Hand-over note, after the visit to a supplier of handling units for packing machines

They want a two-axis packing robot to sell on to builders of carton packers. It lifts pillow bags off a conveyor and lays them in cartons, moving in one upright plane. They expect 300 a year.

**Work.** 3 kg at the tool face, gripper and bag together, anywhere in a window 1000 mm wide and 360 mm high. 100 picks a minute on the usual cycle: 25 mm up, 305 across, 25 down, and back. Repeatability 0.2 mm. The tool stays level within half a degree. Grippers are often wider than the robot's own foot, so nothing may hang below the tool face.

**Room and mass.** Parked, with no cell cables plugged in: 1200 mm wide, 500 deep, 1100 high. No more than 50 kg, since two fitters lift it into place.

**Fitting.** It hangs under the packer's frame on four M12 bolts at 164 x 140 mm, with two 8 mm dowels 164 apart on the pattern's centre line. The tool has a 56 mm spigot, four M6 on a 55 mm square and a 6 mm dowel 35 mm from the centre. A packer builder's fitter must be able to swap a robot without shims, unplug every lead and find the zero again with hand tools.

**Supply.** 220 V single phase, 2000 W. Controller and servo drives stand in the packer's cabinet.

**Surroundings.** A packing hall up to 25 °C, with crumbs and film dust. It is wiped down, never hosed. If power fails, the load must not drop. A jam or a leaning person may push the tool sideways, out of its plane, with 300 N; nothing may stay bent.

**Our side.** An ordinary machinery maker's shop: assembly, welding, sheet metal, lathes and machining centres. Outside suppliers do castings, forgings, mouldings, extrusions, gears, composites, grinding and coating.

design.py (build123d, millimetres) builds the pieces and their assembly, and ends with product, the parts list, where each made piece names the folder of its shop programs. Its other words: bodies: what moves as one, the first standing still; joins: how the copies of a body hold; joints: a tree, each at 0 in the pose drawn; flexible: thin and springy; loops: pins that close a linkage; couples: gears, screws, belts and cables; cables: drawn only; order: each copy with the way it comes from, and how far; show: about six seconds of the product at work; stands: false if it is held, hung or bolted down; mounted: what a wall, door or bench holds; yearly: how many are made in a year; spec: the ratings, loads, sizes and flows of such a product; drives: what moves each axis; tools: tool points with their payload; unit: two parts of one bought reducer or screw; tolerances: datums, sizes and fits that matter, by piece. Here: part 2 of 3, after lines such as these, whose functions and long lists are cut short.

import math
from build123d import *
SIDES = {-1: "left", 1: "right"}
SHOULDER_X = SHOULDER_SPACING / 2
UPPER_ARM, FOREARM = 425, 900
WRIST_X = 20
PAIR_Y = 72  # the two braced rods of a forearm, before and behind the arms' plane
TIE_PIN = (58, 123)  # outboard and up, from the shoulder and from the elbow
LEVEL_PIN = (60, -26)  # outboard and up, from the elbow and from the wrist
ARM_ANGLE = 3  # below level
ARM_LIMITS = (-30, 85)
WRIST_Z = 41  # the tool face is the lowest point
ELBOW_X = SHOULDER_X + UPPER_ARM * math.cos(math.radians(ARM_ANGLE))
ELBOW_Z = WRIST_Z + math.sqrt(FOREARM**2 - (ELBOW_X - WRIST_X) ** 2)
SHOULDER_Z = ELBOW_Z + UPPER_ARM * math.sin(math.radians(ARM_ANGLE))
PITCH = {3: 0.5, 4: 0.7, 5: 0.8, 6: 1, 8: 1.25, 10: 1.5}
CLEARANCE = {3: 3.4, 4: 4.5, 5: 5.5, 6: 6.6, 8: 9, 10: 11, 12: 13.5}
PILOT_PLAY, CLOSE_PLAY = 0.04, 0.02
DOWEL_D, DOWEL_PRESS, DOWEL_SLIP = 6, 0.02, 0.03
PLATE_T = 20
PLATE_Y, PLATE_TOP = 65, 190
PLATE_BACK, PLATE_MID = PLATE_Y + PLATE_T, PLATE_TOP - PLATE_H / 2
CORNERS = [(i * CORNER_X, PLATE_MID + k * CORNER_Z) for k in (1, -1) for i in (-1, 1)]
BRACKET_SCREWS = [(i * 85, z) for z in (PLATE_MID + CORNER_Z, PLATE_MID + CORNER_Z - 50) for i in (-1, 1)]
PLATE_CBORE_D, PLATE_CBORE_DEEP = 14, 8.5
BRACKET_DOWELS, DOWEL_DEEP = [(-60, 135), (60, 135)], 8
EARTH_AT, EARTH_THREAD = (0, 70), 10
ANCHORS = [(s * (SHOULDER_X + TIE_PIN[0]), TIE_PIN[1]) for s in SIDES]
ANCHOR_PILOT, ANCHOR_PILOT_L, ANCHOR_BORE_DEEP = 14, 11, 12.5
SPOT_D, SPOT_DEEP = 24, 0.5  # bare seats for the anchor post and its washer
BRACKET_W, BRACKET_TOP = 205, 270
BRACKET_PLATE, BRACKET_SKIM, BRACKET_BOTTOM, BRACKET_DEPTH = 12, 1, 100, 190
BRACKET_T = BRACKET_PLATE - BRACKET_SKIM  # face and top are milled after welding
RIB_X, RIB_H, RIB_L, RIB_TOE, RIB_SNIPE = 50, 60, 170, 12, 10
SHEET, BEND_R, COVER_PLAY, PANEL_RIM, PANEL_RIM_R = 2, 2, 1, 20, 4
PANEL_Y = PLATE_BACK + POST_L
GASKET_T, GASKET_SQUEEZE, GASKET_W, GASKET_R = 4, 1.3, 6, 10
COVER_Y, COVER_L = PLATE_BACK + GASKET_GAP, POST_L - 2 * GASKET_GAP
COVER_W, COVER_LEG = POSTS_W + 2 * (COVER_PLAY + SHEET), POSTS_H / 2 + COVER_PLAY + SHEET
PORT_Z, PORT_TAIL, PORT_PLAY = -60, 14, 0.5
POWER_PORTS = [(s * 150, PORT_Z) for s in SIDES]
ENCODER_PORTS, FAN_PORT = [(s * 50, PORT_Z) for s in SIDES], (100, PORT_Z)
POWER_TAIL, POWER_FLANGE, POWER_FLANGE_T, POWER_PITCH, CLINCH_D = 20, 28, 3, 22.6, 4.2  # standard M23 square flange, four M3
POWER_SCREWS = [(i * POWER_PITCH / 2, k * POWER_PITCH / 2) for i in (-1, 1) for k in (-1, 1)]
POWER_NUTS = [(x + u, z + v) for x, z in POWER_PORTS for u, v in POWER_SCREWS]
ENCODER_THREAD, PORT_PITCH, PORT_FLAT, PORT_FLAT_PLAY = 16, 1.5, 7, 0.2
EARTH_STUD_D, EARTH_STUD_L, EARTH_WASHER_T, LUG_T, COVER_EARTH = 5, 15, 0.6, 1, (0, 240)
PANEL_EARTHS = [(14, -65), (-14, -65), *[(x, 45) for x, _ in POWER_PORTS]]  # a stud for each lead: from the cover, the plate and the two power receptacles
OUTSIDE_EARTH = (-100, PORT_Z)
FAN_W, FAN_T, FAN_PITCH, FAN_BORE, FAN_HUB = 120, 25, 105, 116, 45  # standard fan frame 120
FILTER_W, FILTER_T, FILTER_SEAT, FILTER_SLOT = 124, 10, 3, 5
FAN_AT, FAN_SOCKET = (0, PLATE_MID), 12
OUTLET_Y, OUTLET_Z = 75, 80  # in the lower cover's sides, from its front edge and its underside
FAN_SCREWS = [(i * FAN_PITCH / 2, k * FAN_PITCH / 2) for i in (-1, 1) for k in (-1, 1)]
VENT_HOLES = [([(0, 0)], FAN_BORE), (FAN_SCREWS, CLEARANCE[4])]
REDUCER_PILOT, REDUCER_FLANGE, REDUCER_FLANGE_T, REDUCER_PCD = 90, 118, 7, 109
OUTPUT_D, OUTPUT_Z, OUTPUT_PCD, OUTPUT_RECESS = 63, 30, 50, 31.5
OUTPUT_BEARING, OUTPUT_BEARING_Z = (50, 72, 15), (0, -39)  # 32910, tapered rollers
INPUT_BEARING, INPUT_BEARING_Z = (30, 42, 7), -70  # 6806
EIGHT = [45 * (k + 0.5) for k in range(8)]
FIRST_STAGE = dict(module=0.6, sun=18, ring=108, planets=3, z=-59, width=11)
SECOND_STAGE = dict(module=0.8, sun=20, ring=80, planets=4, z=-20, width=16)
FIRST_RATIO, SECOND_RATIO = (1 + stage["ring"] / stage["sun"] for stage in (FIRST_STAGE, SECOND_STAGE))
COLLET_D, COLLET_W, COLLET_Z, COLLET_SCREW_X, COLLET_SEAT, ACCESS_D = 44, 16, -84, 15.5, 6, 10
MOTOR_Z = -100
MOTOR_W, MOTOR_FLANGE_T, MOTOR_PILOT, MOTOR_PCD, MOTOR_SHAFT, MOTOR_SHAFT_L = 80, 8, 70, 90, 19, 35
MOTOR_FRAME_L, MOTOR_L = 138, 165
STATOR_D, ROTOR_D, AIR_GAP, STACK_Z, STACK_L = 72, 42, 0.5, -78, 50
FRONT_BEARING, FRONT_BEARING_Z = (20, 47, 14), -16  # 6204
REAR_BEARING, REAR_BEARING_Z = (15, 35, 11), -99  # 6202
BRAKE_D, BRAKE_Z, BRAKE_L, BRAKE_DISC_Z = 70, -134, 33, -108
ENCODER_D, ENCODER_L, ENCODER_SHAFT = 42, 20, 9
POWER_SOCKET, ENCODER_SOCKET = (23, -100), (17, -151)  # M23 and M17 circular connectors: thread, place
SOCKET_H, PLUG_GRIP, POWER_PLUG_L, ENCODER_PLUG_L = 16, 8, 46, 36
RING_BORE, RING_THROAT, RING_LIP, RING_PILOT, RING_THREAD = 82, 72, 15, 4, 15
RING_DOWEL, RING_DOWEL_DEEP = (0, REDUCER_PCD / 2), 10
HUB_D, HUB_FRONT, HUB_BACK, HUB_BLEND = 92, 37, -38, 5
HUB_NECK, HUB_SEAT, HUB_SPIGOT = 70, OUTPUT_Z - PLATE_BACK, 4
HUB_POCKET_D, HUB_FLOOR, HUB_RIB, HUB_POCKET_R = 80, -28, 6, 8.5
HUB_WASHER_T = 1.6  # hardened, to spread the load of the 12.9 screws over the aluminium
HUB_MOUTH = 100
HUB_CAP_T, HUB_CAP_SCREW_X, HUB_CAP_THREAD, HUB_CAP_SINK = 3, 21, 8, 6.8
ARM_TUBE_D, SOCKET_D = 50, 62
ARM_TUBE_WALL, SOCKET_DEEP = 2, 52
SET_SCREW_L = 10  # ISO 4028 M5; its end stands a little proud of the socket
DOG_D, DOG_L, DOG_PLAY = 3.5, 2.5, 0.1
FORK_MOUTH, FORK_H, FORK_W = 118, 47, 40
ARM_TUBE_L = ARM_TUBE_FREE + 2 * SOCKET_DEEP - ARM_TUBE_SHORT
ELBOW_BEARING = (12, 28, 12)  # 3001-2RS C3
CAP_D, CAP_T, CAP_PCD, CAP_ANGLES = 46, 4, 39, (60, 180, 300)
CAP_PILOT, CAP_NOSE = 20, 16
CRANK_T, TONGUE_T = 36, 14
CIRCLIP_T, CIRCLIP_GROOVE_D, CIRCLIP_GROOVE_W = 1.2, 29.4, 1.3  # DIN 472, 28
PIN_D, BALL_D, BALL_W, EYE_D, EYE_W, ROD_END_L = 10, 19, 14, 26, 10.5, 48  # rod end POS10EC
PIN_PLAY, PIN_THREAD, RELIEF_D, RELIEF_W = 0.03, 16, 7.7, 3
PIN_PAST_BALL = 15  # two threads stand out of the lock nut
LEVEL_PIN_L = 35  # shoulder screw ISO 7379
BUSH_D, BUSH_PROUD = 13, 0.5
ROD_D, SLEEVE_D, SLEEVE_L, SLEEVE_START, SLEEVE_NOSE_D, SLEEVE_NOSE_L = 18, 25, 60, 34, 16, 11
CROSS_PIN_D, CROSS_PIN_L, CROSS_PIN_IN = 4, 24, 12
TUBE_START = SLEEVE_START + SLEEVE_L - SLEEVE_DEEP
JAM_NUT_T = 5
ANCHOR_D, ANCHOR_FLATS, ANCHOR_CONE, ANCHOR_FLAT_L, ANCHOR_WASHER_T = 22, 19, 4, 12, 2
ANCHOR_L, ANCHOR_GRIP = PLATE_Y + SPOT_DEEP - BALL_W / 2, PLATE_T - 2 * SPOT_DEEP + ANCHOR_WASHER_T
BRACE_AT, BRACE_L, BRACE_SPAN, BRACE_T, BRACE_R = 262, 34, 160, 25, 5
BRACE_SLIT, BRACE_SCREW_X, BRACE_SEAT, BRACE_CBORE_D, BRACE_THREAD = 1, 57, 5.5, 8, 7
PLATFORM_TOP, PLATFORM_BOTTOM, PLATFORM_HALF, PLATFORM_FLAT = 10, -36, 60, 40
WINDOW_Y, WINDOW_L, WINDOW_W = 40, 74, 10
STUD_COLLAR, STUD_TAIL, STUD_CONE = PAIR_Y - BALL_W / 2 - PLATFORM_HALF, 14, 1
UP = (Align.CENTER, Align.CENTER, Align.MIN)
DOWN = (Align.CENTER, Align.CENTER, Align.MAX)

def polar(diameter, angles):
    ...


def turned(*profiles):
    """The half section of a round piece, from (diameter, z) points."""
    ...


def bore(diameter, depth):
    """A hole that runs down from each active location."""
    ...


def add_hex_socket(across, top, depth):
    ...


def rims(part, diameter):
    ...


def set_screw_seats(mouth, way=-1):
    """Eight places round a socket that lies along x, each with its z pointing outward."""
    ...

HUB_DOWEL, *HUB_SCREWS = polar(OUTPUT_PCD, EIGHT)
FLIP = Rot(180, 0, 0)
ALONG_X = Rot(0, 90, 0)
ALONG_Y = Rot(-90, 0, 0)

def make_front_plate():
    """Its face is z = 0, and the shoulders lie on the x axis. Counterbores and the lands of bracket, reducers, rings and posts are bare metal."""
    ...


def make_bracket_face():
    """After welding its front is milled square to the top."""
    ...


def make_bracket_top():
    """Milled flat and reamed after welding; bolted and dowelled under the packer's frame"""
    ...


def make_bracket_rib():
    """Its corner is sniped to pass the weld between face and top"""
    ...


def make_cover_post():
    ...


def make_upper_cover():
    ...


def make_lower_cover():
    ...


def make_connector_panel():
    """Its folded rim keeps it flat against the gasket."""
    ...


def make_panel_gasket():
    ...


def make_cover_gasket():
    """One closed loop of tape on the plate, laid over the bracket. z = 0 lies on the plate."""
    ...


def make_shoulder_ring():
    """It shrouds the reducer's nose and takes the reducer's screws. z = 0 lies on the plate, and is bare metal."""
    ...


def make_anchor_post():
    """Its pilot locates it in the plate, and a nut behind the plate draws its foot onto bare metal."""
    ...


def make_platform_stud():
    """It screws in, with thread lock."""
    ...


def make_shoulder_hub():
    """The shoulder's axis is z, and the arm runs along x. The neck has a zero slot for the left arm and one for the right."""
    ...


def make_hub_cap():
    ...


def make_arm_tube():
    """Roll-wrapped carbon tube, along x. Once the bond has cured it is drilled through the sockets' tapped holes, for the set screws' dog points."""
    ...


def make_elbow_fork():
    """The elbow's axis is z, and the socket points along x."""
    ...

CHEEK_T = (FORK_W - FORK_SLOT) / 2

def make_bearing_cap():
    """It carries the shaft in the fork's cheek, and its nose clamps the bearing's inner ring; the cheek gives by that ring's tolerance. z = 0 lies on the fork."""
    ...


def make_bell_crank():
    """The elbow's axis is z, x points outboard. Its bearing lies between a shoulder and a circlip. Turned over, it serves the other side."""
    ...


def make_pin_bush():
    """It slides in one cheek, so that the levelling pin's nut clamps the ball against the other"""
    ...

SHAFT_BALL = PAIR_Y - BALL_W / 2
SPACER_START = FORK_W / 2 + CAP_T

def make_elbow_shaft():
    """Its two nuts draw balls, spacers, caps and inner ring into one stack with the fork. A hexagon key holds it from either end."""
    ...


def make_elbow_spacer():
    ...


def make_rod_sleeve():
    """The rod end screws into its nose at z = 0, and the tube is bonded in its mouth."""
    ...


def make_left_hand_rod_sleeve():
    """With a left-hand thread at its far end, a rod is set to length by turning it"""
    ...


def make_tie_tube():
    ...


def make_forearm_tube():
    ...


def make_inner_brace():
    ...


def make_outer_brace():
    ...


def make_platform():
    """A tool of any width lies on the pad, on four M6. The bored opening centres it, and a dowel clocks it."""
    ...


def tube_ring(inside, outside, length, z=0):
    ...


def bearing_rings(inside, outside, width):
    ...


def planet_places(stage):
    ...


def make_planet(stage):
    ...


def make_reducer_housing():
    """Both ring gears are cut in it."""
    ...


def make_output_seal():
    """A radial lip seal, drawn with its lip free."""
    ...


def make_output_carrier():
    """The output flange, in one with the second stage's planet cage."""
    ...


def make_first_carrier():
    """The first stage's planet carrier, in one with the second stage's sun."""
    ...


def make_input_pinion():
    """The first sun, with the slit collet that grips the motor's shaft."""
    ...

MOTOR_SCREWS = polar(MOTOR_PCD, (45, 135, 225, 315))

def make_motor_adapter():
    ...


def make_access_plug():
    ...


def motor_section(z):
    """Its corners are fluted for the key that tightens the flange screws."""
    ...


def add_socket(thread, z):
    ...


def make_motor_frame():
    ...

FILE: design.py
def make_motor_stator():
    """The laminated stack with its end windings."""
    inside, top = ROTOR_D + 2 * AIR_GAP, STACK_Z + STACK_L
    with BuildPart() as stator:
        revolve(turned([(inside, STACK_Z), (inside + 5, STACK_Z), (inside + 5, STACK_Z - 8), (STATOR_D - 4, STACK_Z - 8), (STATOR_D - 4, STACK_Z), (STATOR_D, STACK_Z),
                        (STATOR_D, top), (STATOR_D - 4, top), (STATOR_D - 4, top + 8), (inside + 5, top + 8), (inside + 5, top), (inside, top)]), Axis.Z)
    return stator.part


def make_motor_rotor():
    """Shaft, magnet pack and brake disc."""
    steps = [(MOTOR_SHAFT, MOTOR_SHAFT_L - 1, 0), (FRONT_BEARING[0], 0, FRONT_BEARING_Z), (25, FRONT_BEARING_Z, STACK_Z + STACK_L), (ROTOR_D, STACK_Z + STACK_L, STACK_Z), (19, STACK_Z, REAR_BEARING_Z + REAR_BEARING[2]),
             (REAR_BEARING[0], REAR_BEARING_Z + REAR_BEARING[2], BRAKE_DISC_Z + 4), (BRAKE_D - 14, BRAKE_DISC_Z + 4, BRAKE_DISC_Z), (14, BRAKE_DISC_Z, -MOTOR_FRAME_L + 1), (ENCODER_SHAFT, -MOTOR_FRAME_L + 1, -MOTOR_FRAME_L - ENCODER_L + 4)]
    with BuildPart() as rotor:
        revolve(turned([(0, MOTOR_SHAFT_L), (MOTOR_SHAFT - 2, MOTOR_SHAFT_L)], [(d, z) for d, *ends in steps for z in ends], [(0, steps[-1][2])]), Axis.Z)
    return rotor.part


def make_motor_brake():
    """Magnet body, armature and end plate, drawn released."""
    with BuildPart() as brake:
        with Locations((0, 0, BRAKE_Z)):
            Cylinder((BRAKE_D - 2) / 2, BRAKE_L, align=UP)
        Hole(24 / 2)
        with Locations((0, 0, BRAKE_DISC_Z + 2)):
            Cylinder((BRAKE_D - 12) / 2, 4.4, mode=Mode.SUBTRACT)
    return brake.part


def make_motor_encoder():
    with BuildPart() as encoder:
        with Locations((0, 0, -MOTOR_FRAME_L)):
            Cylinder(ENCODER_D / 2, ENCODER_L, align=DOWN)
            bore(ENCODER_SHAFT + 0.2, ENCODER_L - 3)
    return encoder.part


def make_encoder_cover():
    with BuildPart() as cover:
        extrude(motor_section(-MOTOR_FRAME_L), MOTOR_FRAME_L - MOTOR_L)
        add_socket(*ENCODER_SOCKET)
        with Locations((0, 0, -MOTOR_FRAME_L)):
            bore(BRAKE_D, MOTOR_L - MOTOR_FRAME_L - 3)
    return cover.part


# Bought: the fan and the filters


def make_fan():
    """It blows along z, through its struts and guard. The impeller is drawn in one with the frame"""
    with BuildPart() as fan:
        with BuildSketch():
            RectangleRounded(FAN_W, FAN_W, 5)
            for places, diameter in VENT_HOLES:
                with Locations(*places):
                    Circle(diameter / 2, mode=Mode.SUBTRACT)
        extrude(amount=FAN_T)
        with BuildSketch(Plane.XY.offset(FAN_T)):
            for diameter in range(FAN_BORE - 14, FAN_HUB, -16):
                Circle(diameter / 2)
                Circle(diameter / 2 - 1.5, mode=Mode.SUBTRACT)
            Rectangle(FAN_W - 2, 4)
            Rectangle(4, FAN_W - 2)
        extrude(amount=-2)
        with Locations((0, 0, FAN_T)):
            Cylinder(FAN_HUB / 2, FAN_T - 2, align=DOWN)
        with Locations((0, 0, FAN_T / 2 - 1)):
            with PolarLocations((FAN_BORE + FAN_HUB) / 4 - 3, 7):
                Box((FAN_BORE - FAN_HUB) / 2, 24, 1.5, rotation=(40, 0, 0))
    return fan.part


def make_air_filter():
    """A slotted guard on the fan's hole pattern. Its front snaps off for washing the mat, which isn't drawn"""
    with BuildPart() as guard:
        with BuildSketch():
            RectangleRounded(FILTER_W, FILTER_W, 6)
        extrude(amount=FILTER_T)
        Cylinder(FAN_BORE / 2, FILTER_T - 2, align=UP, mode=Mode.SUBTRACT)
        with BuildSketch():
            with GridLocations(0, FILTER_SLOT + 2, 1, 15):
                Rectangle(FAN_BORE, FILTER_SLOT)
            Circle(FAN_BORE / 2 - 1, mode=Mode.INTERSECT)
        extrude(amount=FILTER_T, mode=Mode.SUBTRACT)
        with Locations(*[(*at, FILTER_T) for at in FAN_SCREWS]):
            CounterBoreHole(CLEARANCE[4] / 2, 4.5, FILTER_T - FILTER_SEAT)
    return guard.part


# Bought: connectors, rod ends and fasteners


def make_plug(thread, length):
    """A keyed circular plug; its coupling ring screws down from z = PLUG_GRIP."""
    with BuildPart() as plug:
        revolve(turned([(thread, 0), (thread + 4, 0), (thread + 4, 16), (thread, 16), (thread, length - 10), (thread - 8, length), (0, length), (0, PLUG_GRIP), (thread, PLUG_GRIP)]), Axis.Z)
    return plug.part


def add_receptacle_body(thread, tail, poles):
    """The shell, contacts and key of a panel receptacle whose flange stands on z = 0."""
    Cylinder(thread / 2, 18, align=UP)
    Cylinder(tail / 2, PORT_TAIL, align=DOWN)
    with Locations((0, 0, 18)):
        bore(thread - 4, 11)
    with Locations((0, 0, 7)):
        with PolarLocations(thread / 4, poles):
            Cylinder(thread / 28, 8, align=UP)
        with Locations((0, thread / 2 - 2)):
            Box(2, 2, 10, align=UP)


def make_power_receptacle():
    with BuildPart() as receptacle:
        with BuildSketch():
            RectangleRounded(POWER_FLANGE, POWER_FLANGE, (POWER_FLANGE - POWER_PITCH) / 2)
            with Locations(*POWER_SCREWS):
                Circle(CLEARANCE[3] / 2, mode=Mode.SUBTRACT)
        extrude(amount=POWER_FLANGE_T)
        add_receptacle_body(POWER_SOCKET[0], POWER_TAIL, 6)
    return receptacle.part


def make_signal_receptacle(thread, poles):
    """The flat on its threaded tail lies on the flat of the panel's hole."""
    with BuildPart() as receptacle:
        with BuildSketch():
            RegularPolygon((ENCODER_THREAD + 7) / 2, 6, major_radius=False)
        extrude(amount=4)
        add_receptacle_body(thread, ENCODER_THREAD, poles)
        with Locations((PORT_FLAT, 0)):
            Box(ENCODER_THREAD, ENCODER_THREAD, PORT_TAIL, align=(Align.MIN, Align.CENTER, Align.MAX), mode=Mode.SUBTRACT)
    return receptacle.part


def make_clinch_nut():
    with BuildPart() as nut:
        Cylinder(6.3 / 2, 1.5, align=UP)
        Cylinder(CLINCH_D / 2, 0.9, align=DOWN)
        Hole(3 / 2)
    return nut.part


def make_earth_washer():
    """Its teeth bite through the aluminium's oxide. It is drawn pressed flat."""
    with BuildPart() as washer:
        with BuildSketch():
            Circle(10 / 2)
            Circle(5.3 / 2, mode=Mode.SUBTRACT)
            with PolarLocations(10 / 2, 12):
                Rectangle(2.4, 0.5, mode=Mode.SUBTRACT)
        extrude(amount=EARTH_WASHER_T)
    return washer.part


def make_earth_lug():
    with BuildPart() as lug:
        Cylinder(5, LUG_T, align=UP)
        with Locations((0, -8)):
            Box(5, 16, LUG_T, align=UP)
        with Locations(Pos(0, -9, 2.6) * ALONG_Y):
            Cylinder(2.5, 9, align=DOWN)
        Hole(5.3 / 2)
    return lug.part


def make_rod_end():
    """The eye's axis is z, and the shank runs along x."""
    with BuildPart() as end:
        Cylinder(EYE_D / 2, EYE_W, rotation=(0, 0, 180))
        fillet(rims(end, EYE_D), 1.5)
        with Locations(ALONG_X):
            Cylinder(PIN_D / 2, ROD_END_L, align=UP)
        chamfer(end.edges().sort_by(Axis.X)[-1], 0.6)
        Sphere(BALL_D / 2 + 0.04, rotation=(0, 0, 180), mode=Mode.SUBTRACT)
    return end.part


def make_rod_end_ball():
    with BuildPart() as ball:
        Sphere(BALL_D / 2)
        Box(BALL_D + 1, BALL_D + 1, BALL_W, mode=Mode.INTERSECT)
        Hole(PIN_D / 2)
    return ball.part


def shank(size, length):
    return [(0, -length), (size - 1, -length), (size, 0.5 - length)]


def make_cap_screw(size, length):
    head, key = {3: (5.5, 2.5), 4: (7, 3), 5: (8.5, 4), 6: (10, 5), 8: (13, 6)}[size]
    with BuildPart() as screw:
        revolve(turned(shank(size, length), [(size, 0), (head, 0), (head, 0.9 * size), (head - 0.2 * size, size), (0, size)]), Axis.Z)
        add_hex_socket(key, size, 0.55 * size)
    return screw.part


def make_button_screw(size, length):
    head, key, high = 1.75 * size, 0.625 * size, 0.55 * size
    with BuildPart() as screw:
        revolve(turned(shank(size, length), [(size, 0), (head, 0), (head, 0.15 * high), (0.9 * head, 0.4 * high), (0.7 * head, 0.75 * high), (0.45 * head, high), (0, high)]), Axis.Z)
        add_hex_socket(key, high, 0.6 * high)
    return screw.part


def make_countersunk_screw(size, length):
    head = 2.24 * size
    with BuildPart() as screw:
        revolve(turned(shank(size, length), [(size, (size - head) / 2), (head, 0), (0, 0)]), Axis.Z)
        add_hex_socket(2, 0, 1.3)
    return screw.part


def make_set_screw(size, length):
    """Its dog point pins the arm's tube, and its shoulder seats on it."""
    dog = DOG_D - DOG_PLAY
    with BuildPart() as screw:
        revolve(turned([(0, -length), (dog - 0.6, -length), (dog, 0.3 - length), (dog, DOG_L - length), (size, DOG_L - length), (size, 0), (0, 0)]), Axis.Z)
        add_hex_socket(size / 2, 0, 3)
    return screw.part


def make_circlip():
    """Drawn sprung into its groove."""
    lugs = polar(CIRCLIP_GROOVE_D - 5.5, (-20, 20))
    with BuildPart() as clip:
        with BuildSketch():
            Circle(CIRCLIP_GROOVE_D / 2)
            Circle(CIRCLIP_GROOVE_D / 2 - 2.5, mode=Mode.SUBTRACT)
            with Locations(*lugs):
                Circle(2.3)
                Circle(1, mode=Mode.SUBTRACT)
            Rectangle(CIRCLIP_GROOVE_D, 4, align=(Align.MIN, Align.CENTER), mode=Mode.SUBTRACT)
        extrude(amount=CIRCLIP_T)
    return clip.part


def make_levelling_pin():
    """Shoulder screw ISO 7379, 10 x 35, M8."""
    seat = PIN_D - PIN_PLAY
    with BuildPart() as pin:
        revolve(turned(shank(8, LEVEL_PIN_L + 13), [(8, -LEVEL_PIN_L), (seat - 1, -LEVEL_PIN_L), (seat, 0.5 - LEVEL_PIN_L), (seat, 0), (16, 0), (16, 6), (14, 7), (0, 7)]), Axis.Z)
        add_hex_socket(5, 7, 4)
    return pin.part


def make_nut(size, across, high, insert=0):
    corner = across / math.cos(math.radians(30))
    bevel = min(0.4 * (corner - across), high / 4)
    with BuildPart() as nut:
        with BuildSketch():
            RegularPolygon(across / 2, 6, major_radius=False)
        extrude(amount=high)
        revolve(turned([(0, 0), (across - 0.1, 0), (corner + 0.1, bevel), (corner + 0.1, high - bevel), (across - 0.1, high), (0, high)]), Axis.Z, mode=Mode.INTERSECT)
        if insert:
            with Locations((0, 0, high)):
                Cone(0.47 * across, 0.4 * across, insert, align=UP)
        Hole(size / 2)
    return nut.part


def make_pin(diameter, length):
    with BuildPart() as pin:
        Cylinder(diameter / 2, length, align=UP)
        chamfer(rims(pin, diameter), diameter / 10)
    return pin.part


def make_earth_stud():
    """A self-clinching stud. Its ribbed head is pressed flush into the sheet, and is drawn as part of the shank"""
    with BuildPart() as stud:
        Cylinder(EARTH_STUD_D / 2, EARTH_STUD_L, align=UP)
        chamfer(stud.edges().sort_by(Axis.Z)[-1], 0.6)
    return stud.part


# Places. A frame's z points to the front, and its x lies in the arms' plane.


def frame(x, y, z, angle=0):
    return Plane((x, y, z), x_dir=(1, 0, 0), z_dir=(0, -1, 0)).location * Rot(0, 0, angle)


def on_base(at, y):
    return frame(at[0], y, SHOULDER_Z + at[1])


def toward(a, b):
    return frame(*a, math.degrees(math.atan2(b[2] - a[2], b[0] - a[0])))


def pivot(name, s, offset=(0, 0), y=0):
    x, z = {"shoulder": (SHOULDER_X, SHOULDER_Z), "elbow": (ELBOW_X, ELBOW_Z), "wrist": (WRIST_X, WRIST_Z)}[name]
    return (s * (x + offset[0]), y, z + offset[1])


def both_faces(place, half):
    return [place * Pos(0, 0, half), place * FLIP * Pos(0, 0, half)]


def outboard(s):
    """Square to the forearm, away from the middle."""
    return (s * (ELBOW_Z - WRIST_Z) / FOREARM, 0, (WRIST_X - ELBOW_X) / FOREARM)


ARMS = [toward(pivot("shoulder", s), pivot("elbow", s)) for s in SIDES]
FORKS = [toward(pivot("elbow", s), pivot("shoulder", s)) for s in SIDES]
ELBOWS = [frame(*pivot("elbow", s)) for s in SIDES]
REDUCERS = [frame(*pivot("shoulder", s, y=PLATE_BACK)) for s in SIDES]
OUTPUTS = [arm * Pos(0, 0, -PLATE_BACK) for arm in ARMS]
HUB_WASHERS = [arm * Pos(*at, HUB_FLOOR) for arm in ARMS for at in HUB_SCREWS]
MOTORS = [reducer * Pos(0, 0, MOTOR_Z) for reducer in REDUCERS]
CAPS = [place for fork in FORKS for place in both_faces(fork, FORK_W / 2)]
CRANKS = [ELBOWS[0] * Rot(0, 180, 0), ELBOWS[1]]
ELBOW_BEARINGS = [crank * Pos(0, 0, -ELBOW_BEARING[2] / 2) for crank in CRANKS]
PLATFORM = Pos(0, 0, WRIST_Z)
RODS = [ends for s in SIDES for ends in (  # a side: tie rod, front rod, rear rod, outer rod
    (pivot("shoulder", s, TIE_PIN), pivot("elbow", s, TIE_PIN)),
    (pivot("elbow", s, y=-PAIR_Y), pivot("wrist", s, y=-PAIR_Y)),
    (pivot("elbow", s, y=PAIR_Y), pivot("wrist", s, y=PAIR_Y)),
    (pivot("elbow", s, LEVEL_PIN), pivot("wrist", s, LEVEL_PIN)))]
EYES = [place for a, b in RODS for place in (toward(a, b), toward(b, a))]
RIGHT_HAND_EYES, LEFT_HAND_EYES = EYES[::2], EYES[1::2]
LEVEL_PINS = [frame(*pivot(name, s, offset)) for s in SIDES for name, offset in (("elbow", TIE_PIN), ("elbow", LEVEL_PIN), ("wrist", LEVEL_PIN))]
BUSH_IN_FRONT = [False, False, True, True, True, True]  # the left crank is turned over
PIN_BUSHES = [both_faces(pin, BALL_W / 2)[not front] for pin, front in zip(LEVEL_PINS, BUSH_IN_FRONT)]
PIN_HEADS = [pin * Pos(0, 0, CRANK_T / 2 + BUSH_PROUD * front) for pin, front in zip(LEVEL_PINS, BUSH_IN_FRONT)]
PIN_WASHERS = [head * FLIP * Pos(0, 0, CRANK_T + BUSH_PROUD) for head in PIN_HEADS]
ANCHOR_WASHERS = [on_base(at, PLATE_BACK - SPOT_DEEP) * FLIP for at in ANCHORS]
STUDS = [place for s in SIDES for place in both_faces(frame(*pivot("wrist", s)), PLATFORM_HALF)]
PIVOT_NUTS = [place for s in SIDES for place in (
    frame(*pivot("shoulder", s, TIE_PIN, -BALL_W / 2)), *both_faces(frame(*pivot("elbow", s)), PAIR_Y + BALL_W / 2), *both_faces(frame(*pivot("wrist", s)), PAIR_Y + BALL_W / 2))]
BRACES = [Plane((toward(pivot("elbow", s), pivot("wrist", s)) * Pos(along, 0, 0)).position, x_dir=(0, 1, 0), z_dir=outboard(s)).location for s in SIDES for along in (BRACE_AT, FOREARM - BRACE_AT)]
POSTS = [Pos(x, PLATE_BACK, SHOULDER_Z + z) * Rot(0, 0, 90) for x, z in CORNERS]
POWER_PLUGS = [motor * Pos(0, MOTOR_W / 2 + SOCKET_H - PLUG_GRIP, POWER_SOCKET[1]) * ALONG_Y for motor in MOTORS]
ENCODER_PLUGS = [motor * Pos(0, MOTOR_W / 2 + SOCKET_H - PLUG_GRIP, ENCODER_SOCKET[1]) * ALONG_Y for motor in MOTORS]
LOWER_COVER = Pos(0, COVER_Y, SHOULDER_Z + PLATE_MID - COVER_LEG)
FAN = on_base(FAN_AT, PANEL_Y)
INLET = FAN * FLIP * Pos(0, 0, SHEET)
OUTLETS = [LOWER_COVER * Pos(s * COVER_W / 2, OUTLET_Y, OUTLET_Z) * Rot(0, 90 * s, 0) * Rot(0, 0, 90) for s in SIDES]
POWER_RECEPTACLES = [on_base(at, PANEL_Y + SHEET) * FLIP for at in POWER_PORTS]
EARTH_STUDS = [LOWER_COVER * Pos(*COVER_EARTH), *[on_base(at, PANEL_Y + SHEET) * Rot(0, 0, turn) for at, turn in zip(PANEL_EARTHS, (0, 180, 0, 0))], on_base(OUTSIDE_EARTH, PANEL_Y) * FLIP]
EARTH_WASHERS = [on_base(EARTH_AT, PLATE_BACK) * Rot(0, 180, 0), *[stud * Pos(0, 0, SHEET) for stud in EARTH_STUDS]]
*EARTH_LUGS, TERMINAL_WASHER = [washer * Pos(0, 0, EARTH_WASHER_T) for washer in EARTH_WASHERS]


def copies(piece, places):
    return [place * piece for place in places]


def at_each(frames, *places):
    return [outer * inner for outer in frames for inner in places]


if __name__ == "__main__":
    output_inner, output_outer = bearing_rings(*OUTPUT_BEARING)
    input_inner, input_outer = bearing_rings(*INPUT_BEARING)
    front_inner, front_outer = bearing_rings(*FRONT_BEARING)
    rear_inner, rear_outer = bearing_rings(*REAR_BEARING)
    elbow_inner, elbow_outer = bearing_rings(*ELBOW_BEARING)
    output_bearings = at_each(REDUCERS, *[Pos(0, 0, z) for z in OUTPUT_BEARING_Z])
    bracket_under = SHOULDER_Z + BRACKET_TOP - BRACKET_T
    sleeve_seat, jam_nut_seat = Pos(SLEEVE_START, 0, 0) * ALONG_X, Pos(SLEEVE_START - JAM_NUT_T, 0, 0) * ALONG_X * Rot(0, 0, 30)
    set_screw_top = Pos(0, 0, SET_SCREW_L - DOG_L - (SOCKET_D - ARM_TUBE_D) / 2)
    filter_screws = [Pos(*at, FILTER_SEAT) for at in FAN_SCREWS]
    assembly = Compound(children=[
        on_base((0, 0), PLATE_Y) * make_front_plate(),  # Front plate-1
        on_base((0, 0), PLATE_BACK + BRACKET_T) * make_bracket_face(),  # Bracket face-1
        Pos(0, PLATE_BACK + BRACKET_T, bracket_under) * make_bracket_top(),  # Bracket top-1
        *copies(make_bracket_rib(), [Plane((s * RIB_X + BRACKET_PLATE / 2, PLATE_BACK + BRACKET_T, bracket_under), x_dir=(0, 1, 0), z_dir=(-1, 0, 0)).location for s in SIDES]),  # Bracket rib
        *copies(make_pin(DOWEL_D, 16), [on_base(at, PLATE_BACK - DOWEL_DEEP) * FLIP for at in BRACKET_DOWELS]),  # Bracket dowel
        *copies(make_cap_screw(8, 25), [on_base(at, PLATE_Y + PLATE_CBORE_DEEP) for at in BRACKET_SCREWS + CORNERS]),  # Plate screw, thread lock
        *copies(make_pin(DOWEL_D, 16), at_each(REDUCERS, Pos(*RING_DOWEL, PLATE_T - DOWEL_DEEP))),  # Ring dowel
        *copies(make_shoulder_ring(), at_each(REDUCERS, Pos(0, 0, PLATE_T))),  # Shoulder ring
        *copies(make_cap_screw(5, 40), at_each(REDUCERS, *[Pos(*at, -REDUCER_FLANGE_T) * FLIP for at in polar(REDUCER_PCD, EIGHT)])),  # Ring screw
        *copies(make_anchor_post(), [on_base(at, PLATE_Y + SPOT_DEEP) for at in ANCHORS]),  # Anchor post
        *copies(tube_ring(10.5, 20, ANCHOR_WASHER_T), ANCHOR_WASHERS),  # Anchor washer
        *copies(make_nut(PIN_D, 16, 8.4, 3), at_each(ANCHOR_WASHERS, Pos(0, 0, ANCHOR_WASHER_T))),  # Anchor nut
        *copies(make_reducer_housing(), REDUCERS),  # Reducer housing
        *copies(make_output_seal(), REDUCERS),  # Output seal
        *copies(output_outer, output_bearings),  # Output bearing outer ring
        *copies(output_inner, output_bearings),  # Output bearing inner ring
        *copies(make_output_carrier(), OUTPUTS),  # Output carrier
        *copies(make_planet(SECOND_STAGE), at_each(OUTPUTS, *[Pos(*at) for at in planet_places(SECOND_STAGE)])),  # Second planet
        *copies(make_first_carrier(), REDUCERS),  # First carrier
        *copies(make_planet(FIRST_STAGE), at_each(REDUCERS, *[Pos(*at) for at in planet_places(FIRST_STAGE)])),  # First planet
        *copies(make_input_pinion(), REDUCERS),  # Input pinion
        *copies(input_outer, at_each(REDUCERS, Pos(0, 0, INPUT_BEARING_Z))),  # Input bearing outer ring
        *copies(input_inner, at_each(REDUCERS, Pos(0, 0, INPUT_BEARING_Z))),  # Input bearing inner ring
        *copies(make_motor_adapter(), REDUCERS),  # Motor adapter
        *copies(make_cap_screw(5, 16), at_each(REDUCERS, Pos(COLLET_SCREW_X, COLLET_SEAT, COLLET_Z) * ALONG_Y)),  # Collet screw
        *copies(make_access_plug(), at_each(REDUCERS, Pos(COLLET_SCREW_X, MOTOR_W / 2, COLLET_Z) * ALONG_Y)),  # Access plug
        *copies(make_motor_frame(), MOTORS),  # Motor frame
        *copies(make_motor_stator(), MOTORS),  # Motor stator
        *copies(make_motor_rotor(), MOTORS),  # Motor rotor
        *copies(front_outer, at_each(MOTORS, Pos(0, 0, FRONT_BEARING_Z))),  # Front bearing outer ring
        *copies(front_inner, at_each(MOTORS, Pos(0, 0, FRONT_BEARING_Z))),  # Front bearing inner ring
        *copies(rear_outer, at_each(MOTORS, Pos(0, 0, REAR_BEARING_Z))),  # Rear bearing outer ring
        *copies(rear_inner, at_each(MOTORS, Pos(0, 0, REAR_BEARING_Z))),  # Rear bearing inner ring
        *copies(make_motor_brake(), MOTORS),  # Motor brake
        *copies(make_motor_encoder(), MOTORS),  # Motor encoder
        *copies(make_encoder_cover(), MOTORS),  # Encoder cover
        *copies(make_cap_screw(6, 20), at_each(MOTORS, *[Pos(*at, -MOTOR_FLANGE_T) * FLIP for at in MOTOR_SCREWS])),  # Motor screw
        *copies(make_plug(POWER_SOCKET[0], POWER_PLUG_L), POWER_PLUGS),  # Power plug
        *copies(make_plug(ENCODER_SOCKET[0], ENCODER_PLUG_L), ENCODER_PLUGS),  # Encoder plug
        *copies(make_cover_post(), POSTS),  # Cover post
        on_base((0, 0), PLATE_BACK) * make_cover_gasket(),  # Cover gasket-1
        on_base((0, 0), PANEL_Y) * make_panel_gasket(),  # Panel gasket-1
        on_base((0, 0), PANEL_Y + SHEET) * make_connector_panel(),  # Connector panel-1
        *copies(make_button_screw(8, 16), [on_base(at, PANEL_Y + SHEET) * FLIP for at in CORNERS]),  # Panel screw
        *copies(make_power_receptacle(), POWER_RECEPTACLES),  # Power receptacle
        *copies(make_clinch_nut(), [on_base(at, PANEL_Y) for at in POWER_NUTS]),  # Power receptacle nut
        *copies(make_cap_screw(3, 8), at_each(POWER_RECEPTACLES, *[Pos(*at, POWER_FLANGE_T) for at in POWER_SCREWS])),  # Power receptacle screw, thread lock
        *copies(make_signal_receptacle(ENCODER_SOCKET[0], 8), [on_base(at, PANEL_Y + SHEET) * FLIP for at in ENCODER_PORTS]),  # Encoder receptacle
        *copies(make_nut(ENCODER_THREAD, 19, 4), [on_base(at, PANEL_Y) for at in ENCODER_PORTS]),  # Encoder receptacle nut
        on_base(FAN_PORT, PANEL_Y + SHEET) * FLIP * make_signal_receptacle(FAN_SOCKET, 4),  # Fan receptacle-1
        on_base(FAN_PORT, PANEL_Y) * make_nut(ENCODER_THREAD, 19, 4),  # Fan receptacle nut-1
        FAN * make_fan(),  # Fan-1
        *copies(make_air_filter(), [*OUTLETS, INLET]),  # Air filter
        *copies(make_cap_screw(4, 12), at_each(OUTLETS, *filter_screws)),  # Filter screw
        *copies(make_cap_screw(4, 40), at_each([INLET], *filter_screws)),  # Fan screw
        *copies(make_nut(4, 7, 3.2, 1.8), at_each([outlet * FLIP * Pos(0, 0, SHEET) for outlet in OUTLETS] + [FAN * Pos(0, 0, FAN_T)], *[Pos(*at) for at in FAN_SCREWS])),  # Filter nut
        *copies(make_earth_stud(), EARTH_STUDS),  # Earth stud
        *copies(make_earth_washer(), EARTH_WASHERS),  # Earth washer
        *copies(make_earth_lug(), EARTH_LUGS),  # Earth lug
        TERMINAL_WASHER * tube_ring(5.3, 10, LUG_T),  # Earth terminal washer-1
        EARTH_LUGS[0] * Pos(0, 0, LUG_T) * make_cap_screw(5, 10),  # Earth screw-1

        *copies(make_nut(5, 8, 4.7, 1.5), at_each([*EARTH_LUGS[1:], TERMINAL_WASHER], Pos(0, 0, LUG_T))),  # Earth nut
        LOWER_COVER * Pos(0, 0, 2 * COVER_LEG) * Rot(0, 180, 0) * make_upper_cover(),  # Upper cover-1
        LOWER_COVER * make_lower_cover(),  # Lower cover-1
        *copies(make_shoulder_hub(), ARMS),  # Shoulder hub
        *copies(make_pin(DOWEL_D, 16), at_each(ARMS, Pos(*HUB_DOWEL, HUB_SEAT + DOWEL_DEEP) * FLIP)),  # Hub dowel
        *copies(tube_ring(6.4, 12, HUB_WASHER_T), HUB_WASHERS),  # Hub washer
        *copies(make_cap_screw(6, 40), at_each(HUB_WASHERS, Pos(0, 0, HUB_WASHER_T))),  # Hub screw, thread lock
        *copies(make_hub_cap(), at_each(ARMS, Pos(0, 0, HUB_FRONT))),  # Hub cap
        *copies(make_countersunk_screw(3, 10), at_each(ARMS, *[Pos(i * HUB_CAP_SCREW_X, 0, HUB_FRONT + HUB_CAP_T - 0.04) for i in (-1, 1)])),  # Hub cap screw, thread lock
        *copies(make_arm_tube(), at_each(ARMS, Pos(HUB_MOUTH - SOCKET_DEEP, 0, 0))),  # Arm tube
        *copies(make_elbow_fork(), FORKS),  # Elbow fork
        *copies(make_set_screw(5, SET_SCREW_L), [end * seat * set_screw_top for arm, fork in zip(ARMS, FORKS) for end, mouth in ((arm, HUB_MOUTH), (fork, FORK_MOUTH)) for seat in set_screw_seats(mouth)]),  # Socket set screw, thread lock
        *copies(elbow_outer, ELBOW_BEARINGS),  # Elbow bearing outer ring
        *copies(elbow_inner, ELBOW_BEARINGS),  # Elbow bearing inner ring
        *copies(make_circlip(), at_each(ELBOW_BEARINGS, Pos(0, 0, ELBOW_BEARING[2]))),  # Elbow circlip
        *copies(make_bearing_cap(), CAPS),  # Bearing cap
        *copies(make_cap_screw(3, 10), at_each(CAPS, *[Pos(*at, CAP_T) for at in polar(CAP_PCD, CAP_ANGLES)])),  # Bearing cap screw, thread lock
        *copies(make_bell_crank(), CRANKS),  # Bell crank
        *copies(make_elbow_shaft(), ELBOWS),  # Elbow shaft
        *copies(make_elbow_spacer(), [place for elbow in ELBOWS for place in both_faces(elbow, SPACER_START)]),  # Elbow spacer
        *copies(make_tie_tube(), at_each(EYES[::8], Pos(TUBE_START, 0, 0))),  # Tie tube
        *copies(make_forearm_tube(), at_each(EYES[2:8:2] + EYES[10::2], Pos(TUBE_START, 0, 0))),  # Forearm tube
        *copies(make_rod_sleeve(), at_each(RIGHT_HAND_EYES, sleeve_seat)),  # Rod sleeve
        *copies(make_left_hand_rod_sleeve(), at_each(LEFT_HAND_EYES, sleeve_seat)),  # Left hand rod sleeve
        *copies(tube_ring(CROSS_PIN_D - 1.6, CROSS_PIN_D, CROSS_PIN_L), at_each(EYES, Pos(SLEEVE_START + SLEEVE_L - CROSS_PIN_IN, 0, -CROSS_PIN_L / 2))),  # Sleeve pin
        *copies(make_nut(PIN_D, 16, JAM_NUT_T), at_each(RIGHT_HAND_EYES, jam_nut_seat)),  # Jam nut
        *copies(make_nut(PIN_D, 16, JAM_NUT_T), at_each(LEFT_HAND_EYES, jam_nut_seat)),  # Left hand jam nut
        *copies(make_rod_end(), RIGHT_HAND_EYES),  # Rod end
        *copies(make_rod_end(), LEFT_HAND_EYES),  # Left hand rod end
        *copies(make_rod_end_ball(), RIGHT_HAND_EYES),  # Rod end ball
        *copies(make_rod_end_ball(), LEFT_HAND_EYES),  # Left hand rod end ball
        *copies(make_nut(PIN_D, 16, 8.4, 3), PIVOT_NUTS),  # Pivot nut
        *copies(make_pin_bush(), PIN_BUSHES),  # Pin bush
        *copies(make_levelling_pin(), PIN_HEADS),  # Levelling pin
        *copies(tube_ring(8.4, 16, 1.6), PIN_WASHERS),  # Pin washer
        *copies(make_nut(8, 13, 6.8, 2.4), at_each(PIN_WASHERS, Pos(0, 0, 1.6))),  # Pin nut
        *copies(make_outer_brace(), BRACES),  # Outer brace
        *copies(make_inner_brace(), at_each(BRACES, FLIP)),  # Inner brace
        *copies(make_cap_screw(4, 12), at_each(BRACES, *[Pos(i * BRACE_SCREW_X, 0, BRACE_SEAT) for i in (-1, 1)])),  # Brace screw, thread lock
        PLATFORM * make_platform(),  # Platform-1
        *copies(make_platform_stud(), STUDS),  # Platform stud
    ])


# The product

FRONT, REAR, ABOVE, BELOW = [0, -1, 0], [0, 1, 0], [0, 0, 1], [0, 0, -1]
ALUMINIUM, SHEET_ALUMINIUM, STEEL, STAINLESS = "aluminium 6061-T6", "aluminium 5052-H32", "mild steel S235", "stainless steel 420"  # the 420 bar is bought quenched and tempered
WHITE, SILVER, BRIGHT, BLACK, CARBON = "#efeee9 paint", "aluminium", "stainless steel", "#111111 paint", "#0c0c0c plastic"
REDUCER = "planetary reducer, frame 90, flange output, 35:1, 1 arcmin"
MOTOR = "AC servo motor, frame 80, 220 V 750 W 2.39 N m 3000 rpm, with 24 V brake 3.2 N m, absolute encoder and thermal protector"
ROD_END, LEFT_HAND_ROD_END = "rod end POS10EC, PTFE lined, M10", "rod end POS10ECL, PTFE lined, M10 left hand"
CRANK_BEARING = "double-row angular contact ball bearing 3001-2RS C3, sealed, 12 x 28 x 12"
TAPE = f"self-adhesive closed-cell foam tape {GASKET_W} x {GASKET_T}"


def made(name, material, finish, **more):
    return {name: {"folder": name.lower().replace(" ", "_"), "material": material, "finish": finish, **more}}


def bought(name, what, material=None, finish=None, grams=None, threads=None):
    more = {"material": material, "finish": finish, "grams": grams, "threads": threads}
    return {name: {"bought": what, **{key: value for key, value in more.items() if value}}}


def thread(male, size, start, end, pitch=None):
    return {"male": male, "d": size, "pitch": pitch or PITCH[size], "from": list(start), "to": list(end)}


def socket_thread(size, z):
    return [thread(True, size, (0, MOTOR_W / 2 + SOCKET_H, z), (0, MOTOR_W / 2 + 4, z), 1)]


def tip_thread(nut, way=1):
    end = nut + PIN_PAST_BALL
    return thread(True, PIN_D, (0, 0, way * (end - PIN_THREAD)), (0, 0, way * end))


def names(piece, *numbers):
    return [f"{piece}-{n}" for n in numbers]


def share(piece, k, each=1):
    """The copies of a piece that belong to the k-th side, rod or brace."""
    return names(piece, *range(k * each + 1, (k + 1) * each + 1))


def parts(k, counts):
    return [copy for piece, each in counts.items() for copy in share(piece, k, each)]


def put(what, way=None, travel=40, **more):
    return {"put": what, **({"from": list(way), "travel": travel} if way else {}), **more}


def axis(place, way=(0, 0, 1)):
    return [round(v, 6) for v in (place * Pos(*way)).position - place.position]


REDUCER_FIXED = {"Reducer housing": 1, "Output seal": 1, "Output bearing outer ring": 2, "Input bearing outer ring": 1, "Motor adapter": 1}
REDUCER_OUTPUT = {"Output carrier": 1, "Output bearing inner ring": 2, "Second planet": SECOND_STAGE["planets"]}
REDUCER_MIDDLE = {"First carrier": 1, "First planet": FIRST_STAGE["planets"]}
REDUCER_INPUT = {"Input pinion": 1, "Input bearing inner ring": 1}
MOTOR_FIXED = {"Motor frame": 1, "Motor stator": 1, "Front bearing outer ring": 1, "Rear bearing outer ring": 1, "Motor brake": 1, "Motor encoder": 1, "Encoder cover": 1}
MOTOR_TURNING = {"Motor rotor": 1, "Front bearing inner ring": 1, "Rear bearing inner ring": 1}
ARM_PARTS = {"Shoulder hub": 1, "Hub dowel": 1, "Hub washer": 7, "Hub screw, thread lock": 7, "Hub cap": 1, "Hub cap screw, thread lock": 2, "Arm tube": 1, "Elbow fork": 1, "Socket set screw, thread lock": 16}
ELBOW_PARTS = {"Elbow bearing inner ring": 1, "Bearing cap": 2, "Bearing cap screw, thread lock": 6, "Elbow shaft": 1, "Elbow spacer": 2}
ROD_ENDS = [("Rod sleeve", "Jam nut", "Rod end", "Rod end ball"), ("Left hand rod sleeve", "Left hand jam nut", "Left hand rod end", "Left hand rod end ball")]
ROD_PARTS = {"Sleeve pin": 2, **{piece: 1 for end in ROD_ENDS for piece in end[:3]}}
BRACE_PARTS = {"Outer brace": 2, "Inner brace": 2, "Brace screw, thread lock": 4}
TUBES = ["Tie tube-1", *names("Forearm tube", 1, 2, 3), "Tie tube-2", *names("Forearm tube", 4, 5, 6)]


def rod(r):
    return [TUBES[r], *parts(r, ROD_PARTS)]


def levelling_pin(n):
    return [f"{piece}-{n}" for piece in ("Pin bush", "Levelling pin", "Pin washer", "Pin nut")]


def side_bodies(k, side):
    return {
        f"{side} rotor": parts(k, {**MOTOR_TURNING, **REDUCER_INPUT, "Collet screw": 1}),
        f"{side} first carrier": parts(k, REDUCER_MIDDLE),
        f"{side} upper arm": parts(k, {**ARM_PARTS, **ELBOW_PARTS, **REDUCER_OUTPUT}) + names("Rod end ball", 4 * k + 2, 4 * k + 3) + names("Pivot nut", 5 * k + 2, 5 * k + 3),
        f"{side} crank": parts(k, {"Bell crank": 1, "Elbow bearing outer ring": 1, "Elbow circlip": 1}) + levelling_pin(3 * k + 1) + levelling_pin(3 * k + 2)
        + names("Left hand rod end ball", 4 * k + 1) + names("Rod end ball", 4 * k + 4),
        f"{side} tie rod": rod(4 * k),
        f"{side} forearm": rod(4 * k + 1) + rod(4 * k + 2) + parts(k, BRACE_PARTS),
        f"{side} outer rod": rod(4 * k + 3),
    }


def hinge(name, on, moves, at, s, **more):
    """A positive angle lowers the arm of that side."""
    return {"name": name, "type": "hinge", "on": on, "moves": moves, "at": list(at), "axis": [0, s, 0], **more}


def side_joints(s, side):
    return [
        hinge(f"{side} shoulder", "base", f"{side} upper arm", pivot("shoulder", s, y=PLATE_BACK), s, range=[limit - ARM_ANGLE for limit in ARM_LIMITS]),
        hinge(f"{side} first carrier", "base", f"{side} first carrier", pivot("shoulder", s, y=PLATE_BACK - FIRST_STAGE["z"]), s),
        hinge(f"{side} rotor", "base", f"{side} rotor", pivot("shoulder", s, y=PLATE_BACK - MOTOR_Z), s),
        hinge(f"{side} crank", f"{side} upper arm", f"{side} crank", pivot("elbow", s), s),
        hinge(f"{side} elbow", f"{side} upper arm", f"{side} forearm", pivot("elbow", s), s),
        hinge(f"{side} tie rod", "base", f"{side} tie rod", pivot("shoulder", s, TIE_PIN), s),
        hinge(f"{side} outer rod", f"{side} crank", f"{side} outer rod", pivot("elbow", s, LEVEL_PIN), s),
    ]


def rod_group(r):
    """A rod is bonded and pinned in a jig, set to length within 0.02 on a two-pin gauge and locked. The second outer rod is set in place, until its pins enter freely."""
    steps = [put([TUBES[r]])]
    for n, pieces in enumerate(ROD_ENDS, 2 * r + 1):
        sleeve, nut, eye, ball = (f"{piece}-{r + 1}" for piece in pieces)
        out = axis(EYES[n - 1], (-1, 0, 0))
        steps += [put([sleeve], out), put([f"Sleeve pin-{n}"], FRONT, 30),
                  {"group": f"eye {n}", "steps": [put([eye, ball]), put([nut], axis(EYES[n - 1], (1, 0, 0)), 25)]}, put([f"@eye {n}"], out, 20)]
    return {"group": f"rod {r + 1}", "steps": steps}


def drive_steps(k):
    return [
        put(share("Shoulder ring", k), FRONT),
        put(parts(k, {**REDUCER_FIXED, **REDUCER_OUTPUT, **REDUCER_MIDDLE, **REDUCER_INPUT}), REAR, 200),
        put(share("Ring screw", k, 8), REAR, 50),
        put(parts(k, {**MOTOR_FIXED, **MOTOR_TURNING}), REAR, 60),
        put(share("Motor screw", k, 4), REAR, 25),
        put(share("Collet screw", k), ABOVE, 50),
        put(share("Access plug", k), ABOVE, 10),
    ]


def arm_steps(k, side):
    """Hub, tube and fork are bonded in a jig that holds the hub by its spigot and seat, and the fork on a mandrel through its bores.
    It sets the arm's length within 0.05, and the elbow's axis parallel to the shoulder's within 0.05 in 150. The cured arm is drilled and pinned in the jig.
    The elbow shaft goes through the crank's bearing first. Both caps slide over it into the fork and take their line from it; only then are they screwed tight."""
    along, open_side = axis(ARMS[k], (1, 0, 0)), axis(CRANKS[k])
    steps = [put(share("Shoulder hub", k)), put(share("Hub dowel", k), REAR, 12), put(share("Arm tube", k), along, 60), put(share("Elbow fork", k), along, 60)]
    seats = [end * seat for end, mouth in ((ARMS[k], HUB_MOUTH), (FORKS[k], FORK_MOUTH)) for seat in set_screw_seats(mouth)]
    steps += [put([screw], axis(seat), 10) for screw, seat in zip(share("Socket set screw, thread lock", k, 16), seats)]
    crank = [put(share("Bell crank", k)), put(parts(k, {"Elbow bearing outer ring": 1, "Elbow bearing inner ring": 1}), open_side, 30), put(share("Elbow circlip", k), open_side, 20)]
    steps += [{"group": f"{side} crank", "steps": crank}, put([f"@{side} crank"], along, 60)]
    steps += [put(share("Elbow shaft", k), FRONT, 130)]
    for piece, each, travel in (("Bearing cap", 1, 95), ("Bearing cap screw, thread lock", 3, 15), ("Elbow spacer", 1, 80)):
        steps += [put(share(piece, 2 * k, each), FRONT, travel), put(share(piece, 2 * k + 1, each), REAR, travel)]
    screws = [step for n in range(7 * k + 1, 7 * k + 8) for step in (
        {"group": f"hub screw {n}", "steps": [put([f"Hub screw, thread lock-{n}"]), put([f"Hub washer-{n}"], REAR, 45)]}, put([f"@hub screw {n}"], FRONT, 110))]
    return [{"group": f"{side} arm", "steps": steps}, put([f"@{side} arm"], FRONT, 120), *screws,
            put(share("Hub cap", k), FRONT, 10), put(share("Hub cap screw, thread lock", k, 2), FRONT, 15)]


def pin_steps(n):
    bush, pin, washer, nut = levelling_pin(n)
    return [put([bush], axis(PIN_BUSHES[n - 1]), 15), put([pin], FRONT, 55), put([washer], REAR, 15), put([nut], REAR, 15)]


def outlet_steps(k):
    out = axis(OUTLETS[k])
    return [put(share("Air filter", k), out, 10), put(share("Filter screw", k, 4), out, 25), put(share("Filter nut", k, 4), [-v for v in out], 15)]


def fit(at, size="H7", position=0.05):
    return {"at": list(at), "size": size, "position": position}


def plane(at, place):
    return {"at": list(at), "place": place}


def shoulder_angles(x, drop):
    """The two drives' values that put the platform at x, so far under the shoulders."""
    move = {}
    for s, side in SIDES.items():
        out = s * x + WRIST_X - SHOULDER_X
        span = math.hypot(out, drop)
        angle = math.atan2(drop, out) - math.acos((UPPER_ARM**2 + span**2 - FOREARM**2) / (2 * UPPER_ARM * span))
        move[f"{side} shoulder"] = round(math.degrees(angle) - ARM_ANGLE, 1)
    return move


def lead(diameter, finish, *way):
    return {"d": diameter, "finish": finish, "through": [["base", list(place.position), list(direction)] for place, direction in way]}


RATIO = FIRST_RATIO * SECOND_RATIO
LUG_MOUTH = Pos(0, -18, 2.6)
HUB_PILOT_SKIN = [(OUTPUT_RECESS - PILOT_PLAY) / 2, 0, HUB_SEAT - HUB_SPIGOT / 2]
RING_PILOT_SKIN = [(REDUCER_PILOT - PILOT_PLAY) / 2, 0, -RING_PILOT / 2]
ANCHOR_PILOT_SKIN = [(ANCHOR_PILOT - CLOSE_PLAY) / 2, 0, -ANCHOR_PILOT_L / 2]
CAP_PILOT_SKIN = [(CAP_PILOT - CLOSE_PLAY) / 2, 0, -CHEEK_T / 2]
STROKE, LIFT, LEAST_DROP = 1000, 360, 690  # the working window, and how far under the shoulders it begins; it leaves the arms some 10 degrees of overrun each way
TRAVEL, PICK = LEAST_DROP, LEAST_DROP + LIFT
PICK_AND_PLACE = [(k * STROKE / 2, drop) for k, drop in ((-1, TRAVEL), (-1, PICK), (-1, TRAVEL), (0, TRAVEL), (1, TRAVEL), (1, PICK), (1, TRAVEL), (0, TRAVEL), (0, PICK), (0, SHOULDER_Z - WRIST_Z))]

product = {
    "name": "Two-axis parallel packing robot",
    "yearly": 300,
    "pieces": {
        **made("Front plate", ALUMINIUM, WHITE),
        **made("Bracket face", STEEL, WHITE),
        **made("Bracket top", STEEL, WHITE),
        **made("Bracket rib", STEEL, WHITE),
        **made("Shoulder ring", ALUMINIUM, BLACK),
        **made("Anchor post", STAINLESS, BRIGHT, threads=[tip_thread(ANCHOR_L + BALL_W), tip_thread(ANCHOR_GRIP, -1)]),
        **made("Cover post", ALUMINIUM, SILVER),
        **made("Connector panel", SHEET_ALUMINIUM, WHITE),
        **made("Upper cover", SHEET_ALUMINIUM, WHITE),
        **made("Lower cover", SHEET_ALUMINIUM, WHITE),
        **made("Shoulder hub", ALUMINIUM, SILVER),
        **made("Hub cap", SHEET_ALUMINIUM, SILVER),
        **made("Elbow fork", ALUMINIUM, SILVER),
        **made("Bearing cap", ALUMINIUM, SILVER),
        **made("Bell crank", ALUMINIUM, SILVER),
        **made("Elbow shaft", STAINLESS, BRIGHT, threads=[tip_thread(SHAFT_BALL + BALL_W, way) for way in (-1, 1)]),
        **made("Elbow spacer", STAINLESS, BRIGHT),
        **made("Pin bush", STAINLESS, BRIGHT),
        **made("Rod sleeve", ALUMINIUM, SILVER),
        **made("Left hand rod sleeve", ALUMINIUM, SILVER),
        **made("Inner brace", ALUMINIUM, SILVER),
        **made("Outer brace", ALUMINIUM, SILVER),
        **made("Platform", ALUMINIUM, SILVER, threads=[thread(False, PIN_D, (i * WRIST_X, k * PLATFORM_HALF, 0), (i * WRIST_X, k * (WINDOW_Y + WINDOW_W / 2), 0)) for i in (-1, 1) for k in (-1, 1)]),
        **made("Platform stud", STAINLESS, BRIGHT, threads=[tip_thread(STUD_COLLAR + BALL_W), thread(True, PIN_D, (0, 0, -RELIEF_W), (0, 0, -STUD_TAIL))]),
        **bought("Reducer housing", REDUCER, "steel", "blackened steel", 1850),
        **bought("Output seal", REDUCER, "rubber NBR", "black rubber", 15),
        **bought("Output bearing outer ring", REDUCER, "steel", "steel", 110),
        **bought("Output bearing inner ring", REDUCER, "steel", "steel", 70),
        **bought("Output carrier", REDUCER, "steel", "steel", 860, [thread(False, 6, (*at, OUTPUT_Z), (*at, OUTPUT_Z - 13)) for at in HUB_SCREWS]),
        **bought("Second planet", REDUCER, "steel", "steel", 50),
        **bought("First carrier", REDUCER, "steel", "steel", 200),
        **bought("First planet", REDUCER, "steel", "steel", 45),
        **bought("Input pinion", REDUCER, "steel", "steel", 200, [thread(False, 5, (COLLET_SCREW_X, -0.75, COLLET_Z), (COLLET_SCREW_X, -13, COLLET_Z))]),
        **bought("Input bearing outer ring", REDUCER, "steel", "steel", 16),
        **bought("Input bearing inner ring", REDUCER, "steel", "steel", 9),
        **bought("Motor adapter", REDUCER, "aluminium", SILVER, 430, [thread(False, 6, (*at, MOTOR_Z), (*at, MOTOR_Z + 15)) for at in MOTOR_SCREWS]),
        **bought("Access plug", "blanking plug 10 mm", "HDPE", "black plastic", 1),
        **bought("Motor frame", MOTOR, "aluminium", BLACK, 900, socket_thread(*POWER_SOCKET)),
        **bought("Motor stator", MOTOR, "steel", "copper", 1000),
        **bought("Motor rotor", MOTOR, "steel", "steel", 780),
        **bought("Front bearing outer ring", MOTOR, "steel", "steel", 70),
        **bought("Front bearing inner ring", MOTOR, "steel", "steel", 35),
        **bought("Rear bearing outer ring", MOTOR, "steel", "steel", 30),
        **bought("Rear bearing inner ring", MOTOR, "steel", "steel", 15),
        **bought("Motor brake", MOTOR, "steel", "zinc steel", 550),
        **bought("Motor encoder", MOTOR, "PC", "green plastic", 45),
        **bought("Encoder cover", MOTOR, "aluminium", BLACK, 140, socket_thread(*ENCODER_SOCKET)),
        **bought("Power plug", "M23 servo power plug, keyed, 6 poles, 630 V 28 A", "brass", "nickel", 90, [thread(False, POWER_SOCKET[0], (0, 0, 0), (0, 0, PLUG_GRIP), 1)]),
        **bought("Encoder plug", "M17 signal plug, keyed, 8 poles, 60 V 3 A", "brass", "nickel", 45, [thread(False, ENCODER_SOCKET[0], (0, 0, 0), (0, 0, PLUG_GRIP), 1)]),
        **bought("Power receptacle", "M23 servo power panel socket with square flange, keyed, 6 poles, 630 V 28 A", "brass", "nickel", 55),
        **bought("Encoder receptacle", "M17 signal panel socket with a flat on its thread, keyed, 8 poles, 60 V 3 A", "brass", "nickel", 35, [thread(True, ENCODER_THREAD, (0, 0, 0), (0, 0, -PORT_TAIL), PORT_PITCH)]),
        **bought("Power receptacle nut", "CLINCH M3"),
        **bought("Power receptacle screw, thread lock", "ISO4762 M3x8", finish=BRIGHT),
        **bought("Encoder receptacle nut", "panel lock nut M16x1.5", "brass", "nickel", 4, [thread(False, ENCODER_THREAD, (0, 0, 0), (0, 0, 4), PORT_PITCH)]),
        **bought("Fan receptacle", "M12 panel socket with a flat on its thread, A-coded, 4 poles, 60 V 4 A", "brass", "nickel", 20, [thread(True, ENCODER_THREAD, (0, 0, 0), (0, 0, -PORT_TAIL), PORT_PITCH)]),
        **bought("Fan receptacle nut", "panel lock nut M16x1.5", "brass", "nickel", 4, [thread(False, ENCODER_THREAD, (0, 0, 0), (0, 0, 4), PORT_PITCH)]),
        **bought("Fan", "axial fan 120 x 120 x 25, 24 V 6 W, 180 m3/h, with guard and tacho lead", "PBT-GF30 V0", "black plastic", 170),
        **bought("Air filter", "fan filter guard 120, with snap-on front and washable mat", "ABS V0", "black plastic", 45),
        **bought("Filter screw", "ISO4762 M4x12", finish=BRIGHT),
        **bought("Fan screw", "ISO4762 M4x40", finish=BRIGHT),
        **bought("Filter nut", "ISO10511 M4", finish=BRIGHT),
        **bought("Cover gasket", TAPE, "foam", "black foam", 5),
        **bought("Panel gasket", TAPE, "foam", "black foam", 5),
        **bought("Earth lug", "ring terminal M5, 2.5 mm2", "copper", "tin", 2),
        **bought("Earth stud", f"STUD M{EARTH_STUD_D}x{EARTH_STUD_L}"),
        **bought("Earth washer", "serrated lock washer DIN 6798 A 5.3", "spring steel", "zinc steel", 0.3),
        **bought("Earth terminal washer", "ISO7089 M5"),
        **bought("Earth screw", "ISO4762 M5x10"),
        **bought("Earth nut", "ISO7040 M5"),
        **bought("Arm tube", f"carbon fibre tube 50 x 46, cut to {ARM_TUBE_L}", "carbon fibre", CARBON, 145),
        **bought("Tie tube", f"carbon fibre tube 18 x 15, cut to {UPPER_ARM - 2 * TUBE_START} and drilled", "carbon fibre", CARBON, 37),
        **bought("Forearm tube", f"carbon fibre tube 18 x 15, cut to {FOREARM - 2 * TUBE_START} and drilled", "carbon fibre", CARBON, 94),
        **bought("Rod end", ROD_END, "steel", "chrome", 40, [thread(True, PIN_D, (19, 0, 0), (ROD_END_L, 0, 0))]),
        **bought("Rod end ball", ROD_END, "steel", "chrome", 15),
        **bought("Left hand rod end", LEFT_HAND_ROD_END, "steel", "chrome", 40, [thread(True, PIN_D, (19, 0, 0), (ROD_END_L, 0, 0))]),
        **bought("Left hand rod end ball", LEFT_HAND_ROD_END, "steel", "chrome", 15),
        **bought("Left hand jam nut", "thin nut ISO 4035, M10 left hand", "stainless steel", BRIGHT, 5.5, [thread(False, PIN_D, (0, 0, 0), (0, 0, JAM_NUT_T))]),
        **bought("Elbow bearing outer ring", CRANK_BEARING, "steel", "steel", 21),
        **bought("Elbow bearing inner ring", CRANK_BEARING, "steel", "steel", 10),
        "Elbow circlip": {"bought": "circlip for bores DIN 472 28x1.2", "material": "spring steel", "finish": "blackened steel", "grams": 1.8, "flexible": True},
        **bought("Levelling pin", "shoulder screw ISO 7379 10x35 M8", "stainless steel", BRIGHT, 36, [thread(True, 8, (0, 0, -LEVEL_PIN_L), (0, 0, -LEVEL_PIN_L - 13))]),
        **bought("Sleeve pin", "coiled spring pin ISO 8750 4x24", "spring steel", "blackened steel", 1.5),
        **bought("Pin washer", "ISO7089 M8", finish=BRIGHT),
        **bought("Pin nut", "ISO7040 M8", finish=BRIGHT),
        **bought("Pivot nut", "ISO7040 M10", finish=BRIGHT),
        **bought("Anchor washer", "ISO7089 M10", finish=BRIGHT),
        **bought("Anchor nut", "ISO7040 M10", finish=BRIGHT),
        **bought("Jam nut", "ISO4035 M10", finish=BRIGHT),
        **bought("Bracket dowel", "ISO2338 6x16"),
        **bought("Ring dowel", "ISO2338 6x16"),
        **bought("Hub dowel", "ISO2338 6x16"),
        **bought("Plate screw, thread lock", "ISO4762 M8x25 A2-70", finish=BRIGHT),
        **bought("Ring screw", "ISO4762 M5x40 12.9 with thread lock"),
